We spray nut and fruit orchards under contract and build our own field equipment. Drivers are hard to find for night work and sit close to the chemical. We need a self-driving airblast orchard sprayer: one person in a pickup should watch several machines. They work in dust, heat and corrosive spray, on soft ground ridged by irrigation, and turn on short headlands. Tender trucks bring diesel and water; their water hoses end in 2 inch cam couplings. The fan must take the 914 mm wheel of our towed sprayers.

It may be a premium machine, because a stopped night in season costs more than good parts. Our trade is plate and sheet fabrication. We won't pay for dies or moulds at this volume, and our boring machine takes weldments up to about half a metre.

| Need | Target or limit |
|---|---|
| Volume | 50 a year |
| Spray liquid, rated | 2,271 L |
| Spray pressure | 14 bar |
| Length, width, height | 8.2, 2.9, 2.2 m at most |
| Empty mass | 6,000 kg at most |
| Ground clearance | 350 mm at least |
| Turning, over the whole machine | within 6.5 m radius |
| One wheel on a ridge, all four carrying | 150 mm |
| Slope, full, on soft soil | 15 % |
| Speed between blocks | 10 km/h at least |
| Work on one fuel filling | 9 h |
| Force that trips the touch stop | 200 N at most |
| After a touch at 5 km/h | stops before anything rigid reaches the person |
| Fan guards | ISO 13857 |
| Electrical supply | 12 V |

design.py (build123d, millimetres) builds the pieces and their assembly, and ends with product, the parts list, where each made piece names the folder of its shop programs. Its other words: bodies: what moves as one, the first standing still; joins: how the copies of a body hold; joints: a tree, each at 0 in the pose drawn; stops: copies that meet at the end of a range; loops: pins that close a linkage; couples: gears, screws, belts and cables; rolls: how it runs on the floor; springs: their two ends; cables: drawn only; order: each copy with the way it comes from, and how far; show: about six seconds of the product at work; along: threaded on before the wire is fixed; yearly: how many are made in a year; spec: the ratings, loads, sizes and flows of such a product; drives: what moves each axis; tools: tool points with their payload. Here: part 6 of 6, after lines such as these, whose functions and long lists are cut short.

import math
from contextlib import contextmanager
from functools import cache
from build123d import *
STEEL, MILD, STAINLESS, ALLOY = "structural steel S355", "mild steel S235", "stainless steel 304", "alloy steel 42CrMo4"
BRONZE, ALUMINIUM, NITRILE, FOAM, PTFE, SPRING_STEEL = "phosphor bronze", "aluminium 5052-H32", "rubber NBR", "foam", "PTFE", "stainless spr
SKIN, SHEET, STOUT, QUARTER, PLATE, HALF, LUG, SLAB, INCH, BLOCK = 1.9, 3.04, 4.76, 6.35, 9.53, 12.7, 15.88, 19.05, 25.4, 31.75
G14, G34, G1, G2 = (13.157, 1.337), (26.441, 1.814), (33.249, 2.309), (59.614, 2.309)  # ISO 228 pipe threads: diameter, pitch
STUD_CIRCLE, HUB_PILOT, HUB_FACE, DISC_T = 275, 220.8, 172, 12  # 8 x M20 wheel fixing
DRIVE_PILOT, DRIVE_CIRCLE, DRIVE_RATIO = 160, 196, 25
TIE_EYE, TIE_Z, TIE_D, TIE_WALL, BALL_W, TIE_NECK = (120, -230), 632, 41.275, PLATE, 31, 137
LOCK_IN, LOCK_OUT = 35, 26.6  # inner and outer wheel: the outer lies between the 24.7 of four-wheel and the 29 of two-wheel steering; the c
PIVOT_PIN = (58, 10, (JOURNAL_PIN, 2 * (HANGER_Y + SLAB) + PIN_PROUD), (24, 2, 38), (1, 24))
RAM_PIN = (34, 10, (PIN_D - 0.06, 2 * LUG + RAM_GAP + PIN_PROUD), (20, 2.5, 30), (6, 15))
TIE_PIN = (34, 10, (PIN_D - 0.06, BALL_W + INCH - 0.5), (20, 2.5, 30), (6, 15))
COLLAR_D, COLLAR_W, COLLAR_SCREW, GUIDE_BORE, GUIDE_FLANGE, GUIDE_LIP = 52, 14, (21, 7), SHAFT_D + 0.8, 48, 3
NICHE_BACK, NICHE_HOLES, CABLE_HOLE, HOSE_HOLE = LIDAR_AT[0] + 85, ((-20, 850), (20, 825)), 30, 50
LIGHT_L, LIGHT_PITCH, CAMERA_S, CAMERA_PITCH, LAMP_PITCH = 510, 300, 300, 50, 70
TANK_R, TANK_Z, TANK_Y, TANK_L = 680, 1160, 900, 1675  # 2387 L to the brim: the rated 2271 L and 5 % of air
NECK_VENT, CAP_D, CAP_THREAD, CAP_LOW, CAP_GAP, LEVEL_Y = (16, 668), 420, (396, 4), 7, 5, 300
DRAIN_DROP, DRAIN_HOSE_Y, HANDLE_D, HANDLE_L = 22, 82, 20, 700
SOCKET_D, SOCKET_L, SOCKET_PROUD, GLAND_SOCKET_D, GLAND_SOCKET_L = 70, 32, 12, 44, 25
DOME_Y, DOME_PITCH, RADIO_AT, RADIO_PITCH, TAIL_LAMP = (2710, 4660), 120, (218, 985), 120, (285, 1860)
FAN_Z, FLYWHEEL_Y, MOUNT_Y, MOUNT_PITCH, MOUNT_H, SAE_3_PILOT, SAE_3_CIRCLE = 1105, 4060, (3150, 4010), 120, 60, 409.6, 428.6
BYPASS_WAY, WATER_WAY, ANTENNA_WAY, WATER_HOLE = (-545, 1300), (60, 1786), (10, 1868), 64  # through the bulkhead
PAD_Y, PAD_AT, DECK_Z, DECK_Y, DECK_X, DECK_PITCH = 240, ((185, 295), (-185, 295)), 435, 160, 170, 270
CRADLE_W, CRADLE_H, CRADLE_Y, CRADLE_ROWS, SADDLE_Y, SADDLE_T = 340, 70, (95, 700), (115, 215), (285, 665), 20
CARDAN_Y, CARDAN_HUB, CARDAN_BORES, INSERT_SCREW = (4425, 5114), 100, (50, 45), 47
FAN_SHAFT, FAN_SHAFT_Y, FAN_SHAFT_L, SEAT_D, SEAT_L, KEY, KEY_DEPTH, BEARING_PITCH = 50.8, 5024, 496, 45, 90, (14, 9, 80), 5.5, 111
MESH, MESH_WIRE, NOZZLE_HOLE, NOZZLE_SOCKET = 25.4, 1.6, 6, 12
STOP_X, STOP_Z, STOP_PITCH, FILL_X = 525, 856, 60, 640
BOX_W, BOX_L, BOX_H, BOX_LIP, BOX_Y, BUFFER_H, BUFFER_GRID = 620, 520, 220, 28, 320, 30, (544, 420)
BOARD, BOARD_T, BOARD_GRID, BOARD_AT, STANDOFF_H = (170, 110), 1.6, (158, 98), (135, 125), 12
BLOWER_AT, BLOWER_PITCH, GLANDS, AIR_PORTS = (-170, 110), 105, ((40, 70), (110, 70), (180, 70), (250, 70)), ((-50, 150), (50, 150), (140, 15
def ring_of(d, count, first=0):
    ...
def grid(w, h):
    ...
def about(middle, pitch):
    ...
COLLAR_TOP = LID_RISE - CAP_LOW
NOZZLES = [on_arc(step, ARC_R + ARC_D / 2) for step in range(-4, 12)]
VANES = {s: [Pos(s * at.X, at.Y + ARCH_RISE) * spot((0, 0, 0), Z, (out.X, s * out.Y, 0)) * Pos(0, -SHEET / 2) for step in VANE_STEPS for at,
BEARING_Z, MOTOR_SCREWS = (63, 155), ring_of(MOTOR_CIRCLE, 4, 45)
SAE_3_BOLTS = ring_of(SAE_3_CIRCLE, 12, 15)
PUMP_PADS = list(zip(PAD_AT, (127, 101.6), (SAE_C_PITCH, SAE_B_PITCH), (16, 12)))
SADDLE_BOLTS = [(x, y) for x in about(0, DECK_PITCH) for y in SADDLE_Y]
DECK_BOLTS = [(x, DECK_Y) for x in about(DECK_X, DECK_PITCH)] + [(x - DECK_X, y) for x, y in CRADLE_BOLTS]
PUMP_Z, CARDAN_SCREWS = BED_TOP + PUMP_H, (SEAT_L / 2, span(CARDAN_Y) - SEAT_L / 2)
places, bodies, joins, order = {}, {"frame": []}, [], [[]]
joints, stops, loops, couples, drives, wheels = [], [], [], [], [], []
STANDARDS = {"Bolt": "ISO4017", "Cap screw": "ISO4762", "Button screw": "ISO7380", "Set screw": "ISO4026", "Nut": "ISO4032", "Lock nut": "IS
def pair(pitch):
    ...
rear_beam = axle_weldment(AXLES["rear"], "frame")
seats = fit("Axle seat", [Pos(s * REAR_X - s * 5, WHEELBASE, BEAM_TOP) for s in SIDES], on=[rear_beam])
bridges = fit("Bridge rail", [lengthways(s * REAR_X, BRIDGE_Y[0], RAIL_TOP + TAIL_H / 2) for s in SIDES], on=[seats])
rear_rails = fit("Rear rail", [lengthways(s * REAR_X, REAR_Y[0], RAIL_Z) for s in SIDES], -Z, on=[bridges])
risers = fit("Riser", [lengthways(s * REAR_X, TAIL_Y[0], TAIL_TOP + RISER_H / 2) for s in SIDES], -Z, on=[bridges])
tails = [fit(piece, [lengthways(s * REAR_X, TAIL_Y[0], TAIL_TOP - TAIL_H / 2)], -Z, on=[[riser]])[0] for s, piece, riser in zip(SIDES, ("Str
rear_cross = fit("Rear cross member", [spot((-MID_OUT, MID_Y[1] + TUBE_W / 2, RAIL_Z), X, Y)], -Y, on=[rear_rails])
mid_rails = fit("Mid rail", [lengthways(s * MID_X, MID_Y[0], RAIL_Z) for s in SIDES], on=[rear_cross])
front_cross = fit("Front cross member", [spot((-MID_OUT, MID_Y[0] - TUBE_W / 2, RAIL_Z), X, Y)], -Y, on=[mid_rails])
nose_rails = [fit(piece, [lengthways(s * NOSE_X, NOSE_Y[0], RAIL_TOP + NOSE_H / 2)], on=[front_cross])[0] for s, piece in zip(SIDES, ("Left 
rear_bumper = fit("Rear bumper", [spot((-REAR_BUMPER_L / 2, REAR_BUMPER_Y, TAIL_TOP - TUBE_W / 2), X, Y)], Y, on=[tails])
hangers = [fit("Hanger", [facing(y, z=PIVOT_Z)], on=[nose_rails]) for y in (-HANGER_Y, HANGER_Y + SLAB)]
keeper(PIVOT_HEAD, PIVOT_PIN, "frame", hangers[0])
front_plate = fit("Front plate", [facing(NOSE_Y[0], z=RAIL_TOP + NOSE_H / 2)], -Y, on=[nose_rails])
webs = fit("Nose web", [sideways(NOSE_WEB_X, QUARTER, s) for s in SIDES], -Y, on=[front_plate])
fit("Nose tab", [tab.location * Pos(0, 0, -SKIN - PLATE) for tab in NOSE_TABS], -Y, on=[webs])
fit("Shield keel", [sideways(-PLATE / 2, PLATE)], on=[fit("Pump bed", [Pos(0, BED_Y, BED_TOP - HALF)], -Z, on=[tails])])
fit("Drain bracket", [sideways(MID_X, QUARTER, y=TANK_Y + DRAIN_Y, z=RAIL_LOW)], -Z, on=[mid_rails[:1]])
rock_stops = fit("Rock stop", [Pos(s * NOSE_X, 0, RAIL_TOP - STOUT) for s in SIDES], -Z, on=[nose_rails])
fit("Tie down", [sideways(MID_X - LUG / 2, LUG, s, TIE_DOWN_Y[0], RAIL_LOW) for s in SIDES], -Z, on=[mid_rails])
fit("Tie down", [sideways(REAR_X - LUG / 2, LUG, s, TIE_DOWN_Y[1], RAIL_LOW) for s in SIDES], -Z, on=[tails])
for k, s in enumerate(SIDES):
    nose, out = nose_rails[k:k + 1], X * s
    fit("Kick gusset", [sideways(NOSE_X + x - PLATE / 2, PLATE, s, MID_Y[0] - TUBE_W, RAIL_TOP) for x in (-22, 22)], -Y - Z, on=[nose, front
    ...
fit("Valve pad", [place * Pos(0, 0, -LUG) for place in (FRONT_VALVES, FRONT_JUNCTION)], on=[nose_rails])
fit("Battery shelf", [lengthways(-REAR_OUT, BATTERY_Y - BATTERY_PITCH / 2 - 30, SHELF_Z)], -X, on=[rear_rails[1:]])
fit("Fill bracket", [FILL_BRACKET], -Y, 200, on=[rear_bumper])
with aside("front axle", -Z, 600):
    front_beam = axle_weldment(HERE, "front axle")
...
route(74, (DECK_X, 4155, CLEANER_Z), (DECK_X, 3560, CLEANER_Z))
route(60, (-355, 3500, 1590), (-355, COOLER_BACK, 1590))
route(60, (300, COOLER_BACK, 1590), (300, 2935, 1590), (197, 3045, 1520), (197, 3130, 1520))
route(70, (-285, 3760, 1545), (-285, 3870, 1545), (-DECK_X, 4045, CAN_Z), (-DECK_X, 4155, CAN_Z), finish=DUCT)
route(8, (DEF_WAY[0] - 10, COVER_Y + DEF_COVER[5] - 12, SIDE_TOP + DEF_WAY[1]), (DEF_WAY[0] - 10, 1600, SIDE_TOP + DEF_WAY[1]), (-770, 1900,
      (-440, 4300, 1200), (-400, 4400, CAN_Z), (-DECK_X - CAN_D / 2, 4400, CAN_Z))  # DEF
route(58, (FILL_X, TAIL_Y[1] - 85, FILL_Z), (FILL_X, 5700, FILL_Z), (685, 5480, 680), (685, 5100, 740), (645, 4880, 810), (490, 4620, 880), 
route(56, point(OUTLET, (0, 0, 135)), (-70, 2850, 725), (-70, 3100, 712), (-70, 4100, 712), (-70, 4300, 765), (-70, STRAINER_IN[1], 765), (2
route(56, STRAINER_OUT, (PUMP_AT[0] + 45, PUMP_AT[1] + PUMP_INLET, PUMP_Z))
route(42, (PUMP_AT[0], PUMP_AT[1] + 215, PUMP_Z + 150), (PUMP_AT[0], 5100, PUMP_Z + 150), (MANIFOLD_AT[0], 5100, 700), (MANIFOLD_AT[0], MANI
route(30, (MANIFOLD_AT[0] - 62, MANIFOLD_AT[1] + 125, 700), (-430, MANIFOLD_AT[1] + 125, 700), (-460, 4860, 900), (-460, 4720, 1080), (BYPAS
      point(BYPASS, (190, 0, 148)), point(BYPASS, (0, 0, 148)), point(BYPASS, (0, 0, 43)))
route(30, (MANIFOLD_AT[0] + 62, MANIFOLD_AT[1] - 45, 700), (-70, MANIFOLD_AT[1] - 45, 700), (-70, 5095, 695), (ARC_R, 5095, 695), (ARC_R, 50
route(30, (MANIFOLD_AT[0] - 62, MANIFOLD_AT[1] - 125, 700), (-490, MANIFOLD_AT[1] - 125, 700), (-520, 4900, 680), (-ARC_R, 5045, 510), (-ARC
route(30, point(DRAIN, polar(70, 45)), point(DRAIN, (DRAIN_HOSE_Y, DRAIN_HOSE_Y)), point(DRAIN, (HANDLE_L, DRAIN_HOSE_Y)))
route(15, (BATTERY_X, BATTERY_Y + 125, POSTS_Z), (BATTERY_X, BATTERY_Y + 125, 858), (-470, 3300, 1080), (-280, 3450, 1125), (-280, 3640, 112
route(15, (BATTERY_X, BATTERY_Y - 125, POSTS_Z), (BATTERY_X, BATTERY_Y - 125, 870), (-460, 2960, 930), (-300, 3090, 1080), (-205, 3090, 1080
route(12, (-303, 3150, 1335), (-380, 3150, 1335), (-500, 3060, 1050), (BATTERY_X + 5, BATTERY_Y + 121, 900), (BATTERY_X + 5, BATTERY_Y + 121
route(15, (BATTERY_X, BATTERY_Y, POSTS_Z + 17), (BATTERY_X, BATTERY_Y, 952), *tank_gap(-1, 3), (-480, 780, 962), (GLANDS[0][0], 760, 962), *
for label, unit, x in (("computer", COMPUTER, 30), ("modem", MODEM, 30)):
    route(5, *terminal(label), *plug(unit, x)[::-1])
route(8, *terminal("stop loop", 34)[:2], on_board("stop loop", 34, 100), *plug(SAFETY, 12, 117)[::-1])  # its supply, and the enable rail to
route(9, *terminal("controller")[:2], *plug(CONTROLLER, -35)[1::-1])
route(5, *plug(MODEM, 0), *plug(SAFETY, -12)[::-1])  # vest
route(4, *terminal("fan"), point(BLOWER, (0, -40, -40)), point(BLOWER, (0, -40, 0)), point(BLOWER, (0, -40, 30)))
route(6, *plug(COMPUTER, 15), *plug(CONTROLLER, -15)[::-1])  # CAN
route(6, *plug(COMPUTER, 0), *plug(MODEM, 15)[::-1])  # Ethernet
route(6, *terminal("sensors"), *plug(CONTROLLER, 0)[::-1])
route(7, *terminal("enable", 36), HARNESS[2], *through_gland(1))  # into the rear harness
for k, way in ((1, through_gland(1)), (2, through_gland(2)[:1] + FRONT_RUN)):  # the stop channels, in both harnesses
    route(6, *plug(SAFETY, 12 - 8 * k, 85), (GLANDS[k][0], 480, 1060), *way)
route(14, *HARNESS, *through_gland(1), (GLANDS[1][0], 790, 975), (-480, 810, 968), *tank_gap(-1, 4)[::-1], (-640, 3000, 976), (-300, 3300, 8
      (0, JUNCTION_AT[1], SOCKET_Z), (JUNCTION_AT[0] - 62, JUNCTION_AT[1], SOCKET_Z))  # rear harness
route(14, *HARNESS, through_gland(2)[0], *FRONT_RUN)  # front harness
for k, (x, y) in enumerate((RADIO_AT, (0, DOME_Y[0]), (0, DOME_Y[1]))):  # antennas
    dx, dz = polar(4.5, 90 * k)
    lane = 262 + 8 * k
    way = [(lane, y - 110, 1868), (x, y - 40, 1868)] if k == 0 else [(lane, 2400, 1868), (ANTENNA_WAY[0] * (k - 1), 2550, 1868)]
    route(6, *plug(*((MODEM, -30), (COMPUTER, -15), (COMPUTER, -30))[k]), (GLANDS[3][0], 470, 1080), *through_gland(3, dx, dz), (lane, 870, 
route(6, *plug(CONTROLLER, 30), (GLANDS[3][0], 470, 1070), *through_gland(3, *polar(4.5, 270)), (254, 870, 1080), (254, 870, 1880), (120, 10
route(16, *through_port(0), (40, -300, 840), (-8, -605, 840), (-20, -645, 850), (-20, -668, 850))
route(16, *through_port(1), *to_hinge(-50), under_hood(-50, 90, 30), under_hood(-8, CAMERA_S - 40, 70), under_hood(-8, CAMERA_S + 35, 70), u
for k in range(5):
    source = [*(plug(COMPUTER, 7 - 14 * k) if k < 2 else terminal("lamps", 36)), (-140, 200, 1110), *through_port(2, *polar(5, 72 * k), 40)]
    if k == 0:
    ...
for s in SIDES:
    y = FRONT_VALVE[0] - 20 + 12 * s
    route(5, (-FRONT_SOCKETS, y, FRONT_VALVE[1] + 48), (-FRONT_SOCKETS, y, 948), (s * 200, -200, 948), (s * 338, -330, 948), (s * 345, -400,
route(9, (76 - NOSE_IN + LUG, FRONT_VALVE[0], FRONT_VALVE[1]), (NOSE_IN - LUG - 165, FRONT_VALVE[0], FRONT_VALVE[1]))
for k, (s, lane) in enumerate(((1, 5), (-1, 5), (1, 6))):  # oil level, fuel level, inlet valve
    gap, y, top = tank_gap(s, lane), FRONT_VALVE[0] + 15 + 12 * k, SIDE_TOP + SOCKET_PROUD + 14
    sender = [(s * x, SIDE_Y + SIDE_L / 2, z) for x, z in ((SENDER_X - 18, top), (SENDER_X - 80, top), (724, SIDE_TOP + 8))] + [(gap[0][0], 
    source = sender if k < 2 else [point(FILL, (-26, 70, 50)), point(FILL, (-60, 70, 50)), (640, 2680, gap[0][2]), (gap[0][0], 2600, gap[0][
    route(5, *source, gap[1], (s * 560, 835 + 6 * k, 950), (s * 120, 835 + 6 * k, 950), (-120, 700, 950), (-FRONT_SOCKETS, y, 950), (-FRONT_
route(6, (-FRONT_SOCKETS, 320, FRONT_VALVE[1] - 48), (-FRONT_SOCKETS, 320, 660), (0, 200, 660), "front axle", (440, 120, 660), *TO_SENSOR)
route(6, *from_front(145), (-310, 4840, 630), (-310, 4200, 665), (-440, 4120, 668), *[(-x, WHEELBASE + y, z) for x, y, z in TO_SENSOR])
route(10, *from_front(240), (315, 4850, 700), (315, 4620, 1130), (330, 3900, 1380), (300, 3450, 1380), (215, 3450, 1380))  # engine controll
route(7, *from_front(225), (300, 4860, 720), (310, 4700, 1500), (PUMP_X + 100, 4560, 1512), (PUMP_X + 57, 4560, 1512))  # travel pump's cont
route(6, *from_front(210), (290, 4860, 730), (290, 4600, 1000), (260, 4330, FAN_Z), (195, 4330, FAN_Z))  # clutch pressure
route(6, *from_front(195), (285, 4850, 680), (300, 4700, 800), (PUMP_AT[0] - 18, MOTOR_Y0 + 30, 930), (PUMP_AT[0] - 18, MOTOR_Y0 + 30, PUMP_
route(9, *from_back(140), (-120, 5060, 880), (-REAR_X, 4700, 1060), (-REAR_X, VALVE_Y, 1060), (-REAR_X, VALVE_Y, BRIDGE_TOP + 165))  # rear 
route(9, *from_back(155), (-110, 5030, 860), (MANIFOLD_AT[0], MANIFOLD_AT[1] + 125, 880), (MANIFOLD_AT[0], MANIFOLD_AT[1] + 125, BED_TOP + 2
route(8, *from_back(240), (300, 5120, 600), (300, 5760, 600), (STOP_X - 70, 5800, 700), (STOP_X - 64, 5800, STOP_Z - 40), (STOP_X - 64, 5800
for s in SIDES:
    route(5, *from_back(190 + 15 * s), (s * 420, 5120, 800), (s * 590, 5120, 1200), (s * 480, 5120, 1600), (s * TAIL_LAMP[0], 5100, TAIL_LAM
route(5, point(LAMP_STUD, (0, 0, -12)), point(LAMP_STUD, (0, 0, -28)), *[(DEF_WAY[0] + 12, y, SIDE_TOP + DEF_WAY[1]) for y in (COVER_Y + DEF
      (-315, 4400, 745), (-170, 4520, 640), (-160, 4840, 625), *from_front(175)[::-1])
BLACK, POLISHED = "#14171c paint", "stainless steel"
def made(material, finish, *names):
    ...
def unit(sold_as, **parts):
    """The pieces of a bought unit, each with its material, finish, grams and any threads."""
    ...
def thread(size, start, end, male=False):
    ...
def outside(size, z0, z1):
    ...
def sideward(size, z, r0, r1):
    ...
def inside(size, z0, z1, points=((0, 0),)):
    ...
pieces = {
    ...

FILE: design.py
    **made(MILD, BLACK, "Cross member cap", "Bumper cap", "Rock stop", "Outrigger", "Battery shelf", "Bumper bar", "Side tank wrap", "Side tank wall", "Side tank front",
           "Side tank back", "Side tank lug", "Cover tab", "Bar cap", "Bar hanger", "Clevis cheek", "Pin keeper", "Nose web", "Nose tab", "Shield keel", "Drain bracket"),
    **made(MILD, "mild steel", "Oil baffle"),
    **made(MILD, "zinc steel", "Pivot washer", "Fan washer"),
    **made(STEEL, "zinc steel", "Tie rod"),
    **made(ALLOY, "bright steel", "Kingpin", "Pivot pin", "Ram pin", "Tie pin"),
    **made(BRONZE, "bronze", "Bush"),
    **made(PTFE, "black plastic", "Guide bush"),
    **made(SPRING_STEEL, POLISHED, "Bumper spring"),
    **made(STAINLESS, POLISHED, "Nose plate", "Lidar shelf", "Shelf cheek", "Lidar niche", "Niche ear", "Hood", "Hood lip", "Left hood side", "Right hood side", "Hood rib", "Hood bow", "Camera apron", "Latch keeper", "Tank side", "Tank top",
           "Tank bottom", "Front head", "Rear head", "Head crown", "Baffle", "Manhole neck", "Manhole flange", "Tank pad", "Tank foot", "Motor bracket", "Agitator pipe", "Front stub",
           "Rear stub", "Coupling sleeve", "Left paddle", "Right paddle", "Filler cover", "Tank roof", "Engine roof", "Rear roof", "Tank roof rail", "Engine roof rail", "Rear roof rail",
           "Roof end", "Front bay frame", "Middle bay frame", "Rear bay frame", "Front sill", "Rear sill", "Left engine door", "Right engine door", "Rear door", "Fan floor", "Fan wall",
           "Fan arch", "Deflector", "Fan mouth", "Drum half", "Drum gusset", "Vane", "Bearing plate", "Fan shaft", "Guard rim", "Guard hub", "Guard spoke", *[f"Guard ring {k}" for k in "ABCDEFG"],
           "Spray arc", "Stop stand", "Box body", "Box front", "Box back", "Box lid", "Bumper shaft", "Head rib", "Dip pipe", "Brace boss", "Door stay", "Stay lug", "Door eye",
           "Shim", "Exhaust cradle", "Shield half", "Bulkhead", "Stack ring"),
    **made(ALUMINIUM, "white paint", "DEF cover"),
    **made(ALUMINIUM, "aluminium", "Mounting plate"),
    **made(NITRILE, "black rubber", "Lid gasket"),
    **made(FOAM, "black rubber", "Box gasket"),
    **made("FR4", "green", "Stop board"),
    **{n: {"bought": f"{STANDARDS[kind]} {size}", **({"finish": POLISHED, "material": "stainless steel 304"} if kind == "Button screw" or size.startswith("M6") else {})}
       for n in places for kind, _, size in [n.rpartition(" ")] if kind in STANDARDS},
    **unit("large thick washer DIN 6340 M10, 28 x 4, hardened zinc steel", Large_washer_M10=("steel C45", "zinc steel", 17)),
    **unit("large thick washer DIN 6340 M12, 35 x 5, hardened zinc steel", Large_washer_M12=("steel C45", "zinc steel", 33)),
    **unit("wheel and tyre: 380/85R24 R-1W lug tyre on a W12 x 24 rim, 8 holes on 275", Tyre=("rubber NR", "black rubber", 88000), Rim=("steel", BLACK, 52000)),
    **unit("planetary wheel drive 25:1, 5 kN m, with 35 cc axial piston motor, 420 bar, speed pickup and 5 kN m spring brake",
           Drive_spindle=("ductile iron", BLACK, 31000, *inside(16, 0, 28, ring_of(DRIVE_CIRCLE, 8, 22.5)), *inside(12, -INCH, 0, MOTOR_SCREWS)),
           Drive_hub=("ductile iron", BLACK, 38000, *[thread((20, 1.5), (*p, HUB_FACE), (*p, HUB_FACE + 45), True) for p in ring_of(STUD_CIRCLE, 8)]),
           Hub_bearing_cone=("bearing steel", "bright steel", 2300), Hub_bearing_cup=("bearing steel", "bright steel", 950), Hub_seal=("rubber NBR", "black rubber", 420),
           Brake_pack=("steel", "bright steel", 4200), Wheel_motor=("cast iron", "#2c3440 paint", 12000), Motor_shaft=("steel", "bright steel", 6100)),
    **unit("flanged wheel nut M20 x 1.5, class 10", Wheel_nut=("steel", "zinc steel", 130, *inside((20, 1.5), 0, 25))),
    **unit("hydraulic cylinder 63.5/35 x 175, eye ends for 25 mm pins, 180 bar", Ram_barrel=("steel", BLACK, 6200), Ram_rod=("steel, hard chromed", "chrome", 4200)),
    **unit("tie rod ball joint with long neck, male M24 x 2, 25 mm bore, 68 kN", Rod_end=("zinc steel", "zinc steel", 850, thread((24, 2), (TIE_NECK - 25, 0, 0), (TIE_NECK + 32, 0, 0), True)), Rod_end_ball=("bearing steel", "chrome", 170)),
    **unit("non-contact steering angle sensor, 100 degrees, 5 V", Steering_sensor=("PBT-GF30", "black plastic", 70)),
    **unit("arc magnet for the steering angle sensor", Steering_magnet=("ferrite", "dark grey plastic", 45)),
    **unit("right-angle grease fitting with M6 thread", Grease_nipple=("zinc steel", "zinc steel", 8, outside(6, -5.5, 0))),
    **unit("diesel motor, six cylinders, 6.7 L, 129 kW at 2200 rpm, SAE 3 housing, with turbocharger, 12 V starter and 135 A alternator",
           Engine=("cast iron", "#a3271f paint", 500000, *[thread(10, (x, 0, z), (x, -26, z)) for x, z in SAE_3_BOLTS]), Crankshaft=("steel", "bright steel", 105000)),
    **unit("pump drive gearbox, SAE 3, with a 1:1 hydraulic clutch, pressure sensor and SAE C and B pads",
           Clutch_case=("cast iron", "#3a3f45 paint", 150000, *inside(12, DECK_Z, DECK_Z - 26, DECK_BOLTS),
                        *[thread(d, (v, PAD_Y, z), (v, PAD_Y - 30, z)) for (x, z), pilot, pitch, d in PUMP_PADS for v in about(x, pitch)]),
           Clutch_input=("steel", "bright steel", 28000), Clutch_output=("steel", "bright steel", 30000)),
    **unit("variable axial piston pump 90 cc, closed loop, 420 bar, SAE C, 12 V control", Travel_pump=("cast iron", "#2c3440 paint", 68000)),
    **unit("pressure-compensated piston pump 63 cc, 210 bar, SAE B", Auxiliary_pump=("cast iron", "#2c3440 paint", 26000)),
    **unit("air cleaner, 10 inch, on its band", Air_cleaner=("PP-GF30", "black plastic", 9000)),
    **unit("insulated exhaust treatment can with catalyst, DEF doser, two saddles and tailpipe", Exhaust_filter=(STAINLESS, POLISHED, 66000, *inside(12, QUARTER, QUARTER + SADDLE_T, SADDLE_BOLTS))),
    **unit("engine mount, rubber on a steel foot, M16 stud, 600 kg", Engine_mount=("steel", "black rubber", 1400, outside(16, MOUNT_H, MOUNT_H + 42))),
    **unit("cooler pack for water, charge air and oil, with hydraulic reversing fan and its finger guard", Cooler=("aluminium", "#30343a paint", 125000)),
    **unit("hydraulic valve block with 12 V 2 A solenoids: a reducing valve, two spool sections with load holding and reliefs, and a double 25 bar section", Valve_block=("steel", "zinc steel", 14000)),
    **unit("hydraulic flow divider for two wheel motors, 420 bar, with drain and brake ports", Flow_divider=("steel", "zinc steel", 11000)),
    **unit("sealed junction box with CAN input and output module, 12 V, 16 keyed sockets", Junction_box=("PBT-GF30", "dark grey plastic", 800)),
    **unit("hydraulic oil filter, 10 micron, 200 L/min", Oil_filter=("steel", "#1f4f8f paint", 7500)),
    **unit("cardan shaft 1500 N m, hubs 50 and 45 with keyways", Cardan_shaft=("steel", BLACK, 19000, *[sideward(8, z, d / 2, 48) for d, z in zip(CARDAN_BORES, CARDAN_SCREWS)])),
    **unit("flanged bearing unit UCF210-32, shaft 50.8, bolts 111 apart", Bearing_housing=("cast iron", "green paint", 2100), Bearing_insert=("bearing steel", "bright steel", 420, sideward(8, INSERT_SCREW, FAN_SHAFT / 2, 31.25))),
    **unit("parallel key 14 x 9 x 80, DIN 6885 A", Key=("steel C45", "bright steel", 76)),
    **unit("axial fan 914 mm, 9 blades, 2400 rpm, on a steel taper bush of bore 45 with keyway", Fan=("aluminium", "aluminium", 28000), Fan_bush=("steel", "bright steel", 2400)),
    **unit("round screen 957 of welded wire mesh 25.4 x 1.6, blackened stainless", Inlet_screen=(STAINLESS, "blackened steel", 950)),
    **unit("ring screen 935 x 226 of welded wire mesh 25.4 x 1.6, blackened stainless", Outlet_screen=(STAINLESS, "blackened steel", 860)),
    **unit("self-priming two-stage centrifugal spray pump, 380 L/min at 14 bar, with 16 cc hydraulic motor and 12 V 2 A speed valve",
           Spray_pump=("cast iron", "#1f4f8f paint", 56000), Pump_shaft=("stainless steel 316", POLISHED, 9000)),
    **unit("spray control manifold: regulator, flowmeter, pressure sensor and two 12 V side valves", Spray_valves=("PP-GF30", "black plastic", 8500)),
    **unit("suction strainer G2, 30 mesh stainless, with shut-off and drain cap", Strainer=("PP-GF30", "black plastic", 3400)),
    **unit("motor ball valve G2, 12 V 1 A, shut without current, with non-return flap and hose tail, stainless", Inlet_valve=("stainless steel 316", POLISHED, 3000, outside(G2, -20, 0))),
    **unit("weld-in tank bottom valve DN 25 with hose tail, stainless", Drain_valve=("stainless steel 316", POLISHED, 1200, thread((HANDLE_D, 1.5), (55, 0, 0), (35, 0, 0)))),
    **unit("spindle extension 700 with latching lever, for the bottom valve", Drain_handle=(STAINLESS, POLISHED, 1300, outside((HANDLE_D, 1.5), -18, 0))),
    **unit("flush screw-on tank lid, 16 inch, stainless, with FKM seal and a vent of 0.05 bar at 600 L/min", Tank_lid=(STAINLESS, POLISHED, 6500, outside(CAP_THREAD, 2, COLLAR_TOP))),
    **unit("bolt-on ring for a 16 inch tank lid, stainless", Lid_ring=(STAINLESS, POLISHED, 3300, *inside(CAP_THREAD, COLLAR_TOP, 0))),
    **unit("radar level sensor G1, 12 V 0.5 W, 4 to 20 mA", Level_sensor=("PBT-GF30", "dark grey plastic", 180, outside(G1, -18, 0))),
    **unit("tube level sender G1, 590 long, for oil and diesel, 12 V", Level_sender=("aluminium", "aluminium", 350, outside(G1, -16, 0))),
    **unit("sight glass G1", Sight_glass=("brass", "brass", 110, outside(G1, -16, 0))),
    **unit("ball valve G2 with lever, non-return flap and hose tail, stainless", Outlet_valve=("stainless steel 316", POLISHED, 2100, outside(G2, -20, 0))),
    **unit("bulkhead fill valve G2 with cam coupling, stainless", Fill_valve=("stainless steel 316", POLISHED, 2600, outside(G2, -30, 0)), Fill_valve_nut=("stainless steel 316", POLISHED, 160, *inside(G2, 0, 12))),
    **unit("spray nozzle G1/4 with shutoff and ceramic hollow-cone tip", Nozzle=("brass", "brass", 150, outside(G14, -11, 0))),
    **unit("saddle weld socket G1/4 for 1 inch pipe, stainless", Nozzle_socket=(STAINLESS, POLISHED, 16, *inside(G14, NOZZLE_SOCKET, 0))),
    **unit("hose tail G1 x 25, stainless", Bypass_hose_tail=("stainless steel 316", POLISHED, 190, outside(G1, -18, 0))),
    **unit("hose tail G1 x 25, zinc steel", Case_hose_tail=("zinc steel", "zinc steel", 190, outside(G1, -18, 0))),
    **unit("hexagon plug G1, zinc steel", Drain_plug=("zinc steel", "zinc steel", 180, outside(G1, -16, 0))),
    **unit("hexagon weld nut M6, DIN 929, stainless", Weld_nut=(STAINLESS, POLISHED, 3, *inside(6, 0, 5))),
    **unit("hose tail G2 x 51, stainless", Tank_hose_tail=("stainless steel 316", POLISHED, 520, outside(G2, -20, 0))),
    **unit("tank bushing G2 with a 12 mm hose tail each side", Fuel_hose_tail=("zinc steel", "zinc steel", 600, outside(G2, -20, 0))),
    **unit("hose tail G3/4 x 25, stainless", Arc_hose_tail=("stainless steel 316", POLISHED, 120, outside(G34, -14, 0))),
    **unit("hexagon plug G3/4, stainless", Arc_plug=("stainless steel 316", POLISHED, 105, outside(G34, -14, 0))),
    **unit("weld socket G2, stainless", Tank_socket=(STAINLESS, POLISHED, 270, *inside(G2, 0, SOCKET_L))),
    **unit("weld socket G1, stainless", Gland_socket=(STAINLESS, POLISHED, 130, *inside(G1, 0, GLAND_SOCKET_L))),
    **unit("agitator packing gland G1 for a 19 mm shaft, six rings", Gland_body=("brass", "brass", 560, outside(G1, -20, 0), *inside((32, 1.5), 60, 36)),
           Packing=("PTFE", "white plastic", 35), Packing_nut=("brass", "brass", 170, outside((32, 1.5), 44, 66))),
    **unit("agitator end bearing G1 for a 19 mm shaft", Rear_bearing=("brass", "brass", 340, outside(G1, -20, 0))),
    **unit("orbital hydraulic motor 50 cc, SAE A, 25.4 shaft with cross hole", Agitator_motor=("cast iron", BLACK, 5200), Agitator_motor_shaft=("steel", "bright steel", 1100)),
    **unit("weld-on filler neck 76 with vented bayonet cap", Filler_neck=(MILD, BLACK, 190), Filler_cap=("zinc steel", "zinc steel", 240)),
    **unit("DEF tank 15 L with dosing pump", DEF_tank=("HDPE", "white plastic", 4700)),
    **unit("weld-on drop hinge 16 x 100, stainless", Hinge_pin_half=(STAINLESS, POLISHED, 100), Hinge_socket_half=(STAINLESS, POLISHED, 64)),
    **unit("quarter-turn latch 22 mm with wing handle and detent", Latch_housing=("zinc", "black plastic", 30, outside((22, 1.5), -7.5, 0)), Latch_nut=("zinc steel", "zinc steel", 10, *inside((22, 1.5), 0, 5)),
           Latch_handle=("zinc", "black plastic", 70), Latch_tongue=("zinc steel", "zinc steel", 28)),
    **unit("gas spring with eyes 14/28, stroke 300, length 738, 650 N", Strut_tube=(MILD, "black paint", 400), Strut_rod=("steel", "chrome", 480)),
    **unit("shoulder screw 10 x 10, M8, ISO 7379, stainless", Hinge_screw=(STAINLESS, POLISHED, 20, outside(8, -13, 0))),
    **unit("shoulder screw 12 x 30, M10, ISO 7379, stainless", Strut_screw=(STAINLESS, POLISHED, 49, outside(10, -16, 0))),
    **{piece: {"bought": f"rubber grommet for a {hole} mm hole, {hole} x {bore}, {panel} mm panel", "material": "rubber", "finish": "black rubber", "grams": grams, "flexible": True}
       for piece, hole, bore, panel, grams in (("Hose grommet", HOSE_HOLE, 38, 5, 13), ("Cable grommet", CABLE_HOLE, 24, 2, 4), ("Cover grommet", 40, 32, 2, 6), ("Water grommet", WATER_HOLE, 56, 2, 10))},
    **unit("clamping shaft collar 31.75", Shaft_collar=("steel", "blackened steel", 140, thread(6, (COLLAR_SCREW[0], -1, COLLAR_W / 2), (COLLAR_SCREW[0], -15, COLLAR_W / 2)))),
    **unit("inductive safety switch, 10 mm range, with two force-guided contacts that are closed while it sees the collar, 12 V 1 A", Bumper_switch=("PBT-GF30", "red plastic", 45)),
    **unit("LED light bar 20 inch, 12 V 100 W", Light_bar=("aluminium", "aluminium", 1300, *inside(6, 0, 10, pair(LIGHT_PITCH))), Light_lens=("PC", "white plastic", 150)),
    **unit("Ethernet camera 12 V 4 W in an air-purged pod", Camera=("aluminium", "aluminium", 620, *inside(6, 0, 10, pair(CAMERA_PITCH))), Camera_lens=("glass", "black plastic", 20)),
    **unit("lidar, 16 beams, Ethernet, 12 V 8 W", Lidar=("aluminium", "aluminium", 780, *inside(6, 0, 10)), Lidar_window=("PC", "#101c22 plastic", 50)),
    **unit("LED work lamp 12 V 10 W", Side_lamp=("aluminium", "#3a3f45 paint", 210, *inside(5, 0, 10, pair(LAMP_PITCH)))),
    **unit("LED marker lamp, amber, 12 V 1 W, M20", Amber_lamp=("PC", "#e08a1e plastic", 55, outside((20, 1.5), -12, 0))),
    **unit("LED marker lamp, red, 12 V 1 W, M20", Tail_lamp=("PC", "red plastic", 55, outside((20, 1.5), -12, 0))),
    **unit("panel nut M20 x 1.5", Lamp_nut=("PA6", "black plastic", 2, *inside((20, 1.5), 0, 6))),

    **unit("satellite positioning receiver, 12 V 6 W, CAN", Satellite_antenna=("ASA", "white plastic", 1700, *inside(6, 0, 10, pair(DOME_PITCH)))),
    **unit("antenna group for cellular and 400 MHz radio", Radio_antenna=("ASA", "black plastic", 450, *inside(6, 0, 10, pair(RADIO_PITCH)))),
    **unit("emergency stop station, 40 mm head, twist release, 2 NC, with reset button", Stop_box=(STAINLESS, POLISHED, 1500, *inside(6, 0, 14, pair(STOP_PITCH))),
           Stop_button=("PA6", "red plastic", 30), Reset_button=("PA6", "blue plastic", 15)),
    **unit("battery 12 V 100 Ah, group 31, in its hold-down, with isolator, 175 A alternator fuse and 60 A main fuse", Battery=("PP", "black plastic", 30000)),
    **unit("navigation computer, fanless, 12 V 60 W", Navigation_computer=("aluminium", "#3a3f45 paint", 3600)),
    **unit("mobile machine controller 12 V, CAN, 24 valve outputs of 3 A", Machine_controller=("aluminium", "aluminium", 1500)),
    **unit("cellular and 400 MHz radio modem with remote and two-channel vest receiver, 12 V 10 W", Modem=("aluminium", "#1f4f8f paint", 650)),
    **unit("safety relay 12 V, PL e: two channels with cross-fault detection, monitored reset, two force-guided contacts in series, 10 A", Safety_relay=("PA6", "yellow plastic", 300)),
    **unit("filter fan 12 V 12 W", Filter_fan=("PBT-GF30", "black plastic", 700, *inside(5, 0, 12, grid(BLOWER_PITCH, BLOWER_PITCH)))),
    **unit("cable gland M25 x 1.5 with lock nut", Cable_gland=("PA6", "black plastic", 18, outside((25, 1.5), -10, 0)), Gland_nut=("PA6", "black plastic", 3, *inside((25, 1.5), 0, 6))),
    **unit("rubber buffer mount 40 x 30 M8, two studs 23 mm", Buffer=("steel", "black rubber", 75, outside(8, -23, 0), outside(8, BUFFER_H, BUFFER_H + 23))),
    **unit("hexagon standoff M4 x 12, male and female", Standoff=("brass", "brass", 4, outside(4, -6, 0), *inside(4, STANDOFF_H, 3))),
}
for piece, (head, height, shank, (d, pitch, length), flats) in {"Pivot pin": PIVOT_PIN, "Ram pin": RAM_PIN, "Tie pin": TIE_PIN}.items():
    pieces[piece]["threads"] = [outside((d, pitch), shank[1] + 4, shank[1] + length)]

SPRAYING = lambda turns: {"fan": 720 * turns, "spray pump": 1100 * turns, "agitator": 240 * turns}

product = {
    "name": "GUSS autonomous orchard sprayer",
    "yearly": 50,
    "pieces": pieces,
    "bodies": bodies,
    "joins": joins,
    "joints": joints,
    "stops": stops,
    "loops": loops,
    "couples": couples,
    "springs": springs,
    "cables": cables,
    "drives": drives,
    "tools": [{"on": "Tank bottom-1", "at": [0, TANK_Y + TANK_L / 2, TANK_Z], "payload_kg": 2271}],
    "rolls": {"along": [0, -1, 0], "wheels": wheels},
    "order": order[0],
    "show": [{"move": {"roll": 1500, **SPRAYING(1)}, "seconds": 1.5, "steady": True},
             {"move": {"roll": 2100, "front left steering": LOCK_IN, "rear right steering": -LOCK_OUT, **SPRAYING(2)}, "seconds": 1.2, "steady": True},
             {"move": {"roll": 2700, "front left steering": -LOCK_OUT, "rear right steering": LOCK_IN, **SPRAYING(3)}, "seconds": 1.5, "steady": True},
             {"move": {"roll": 3600, "front left steering": 0, "rear right steering": 0, **SPRAYING(4)}, "seconds": 1.2, "steady": True},
             {"move": {"roll": 3900, "bumper": 350, **SPRAYING(4.5)}, "seconds": 0.8}],
    "spec": {"size": [7320, 2560, 1930], "grams": 5290000, "volts": 12,
             "loads": [{"in": "Tank lid-1", "bar": 0.15},  # the tank is vented: only the liquid's surge
                       {"in": "Box lid-1", "bar": 0.003},  # the filter fan's purge air
                       {"in": "Spray arc-1", "bar": 14}]},
}
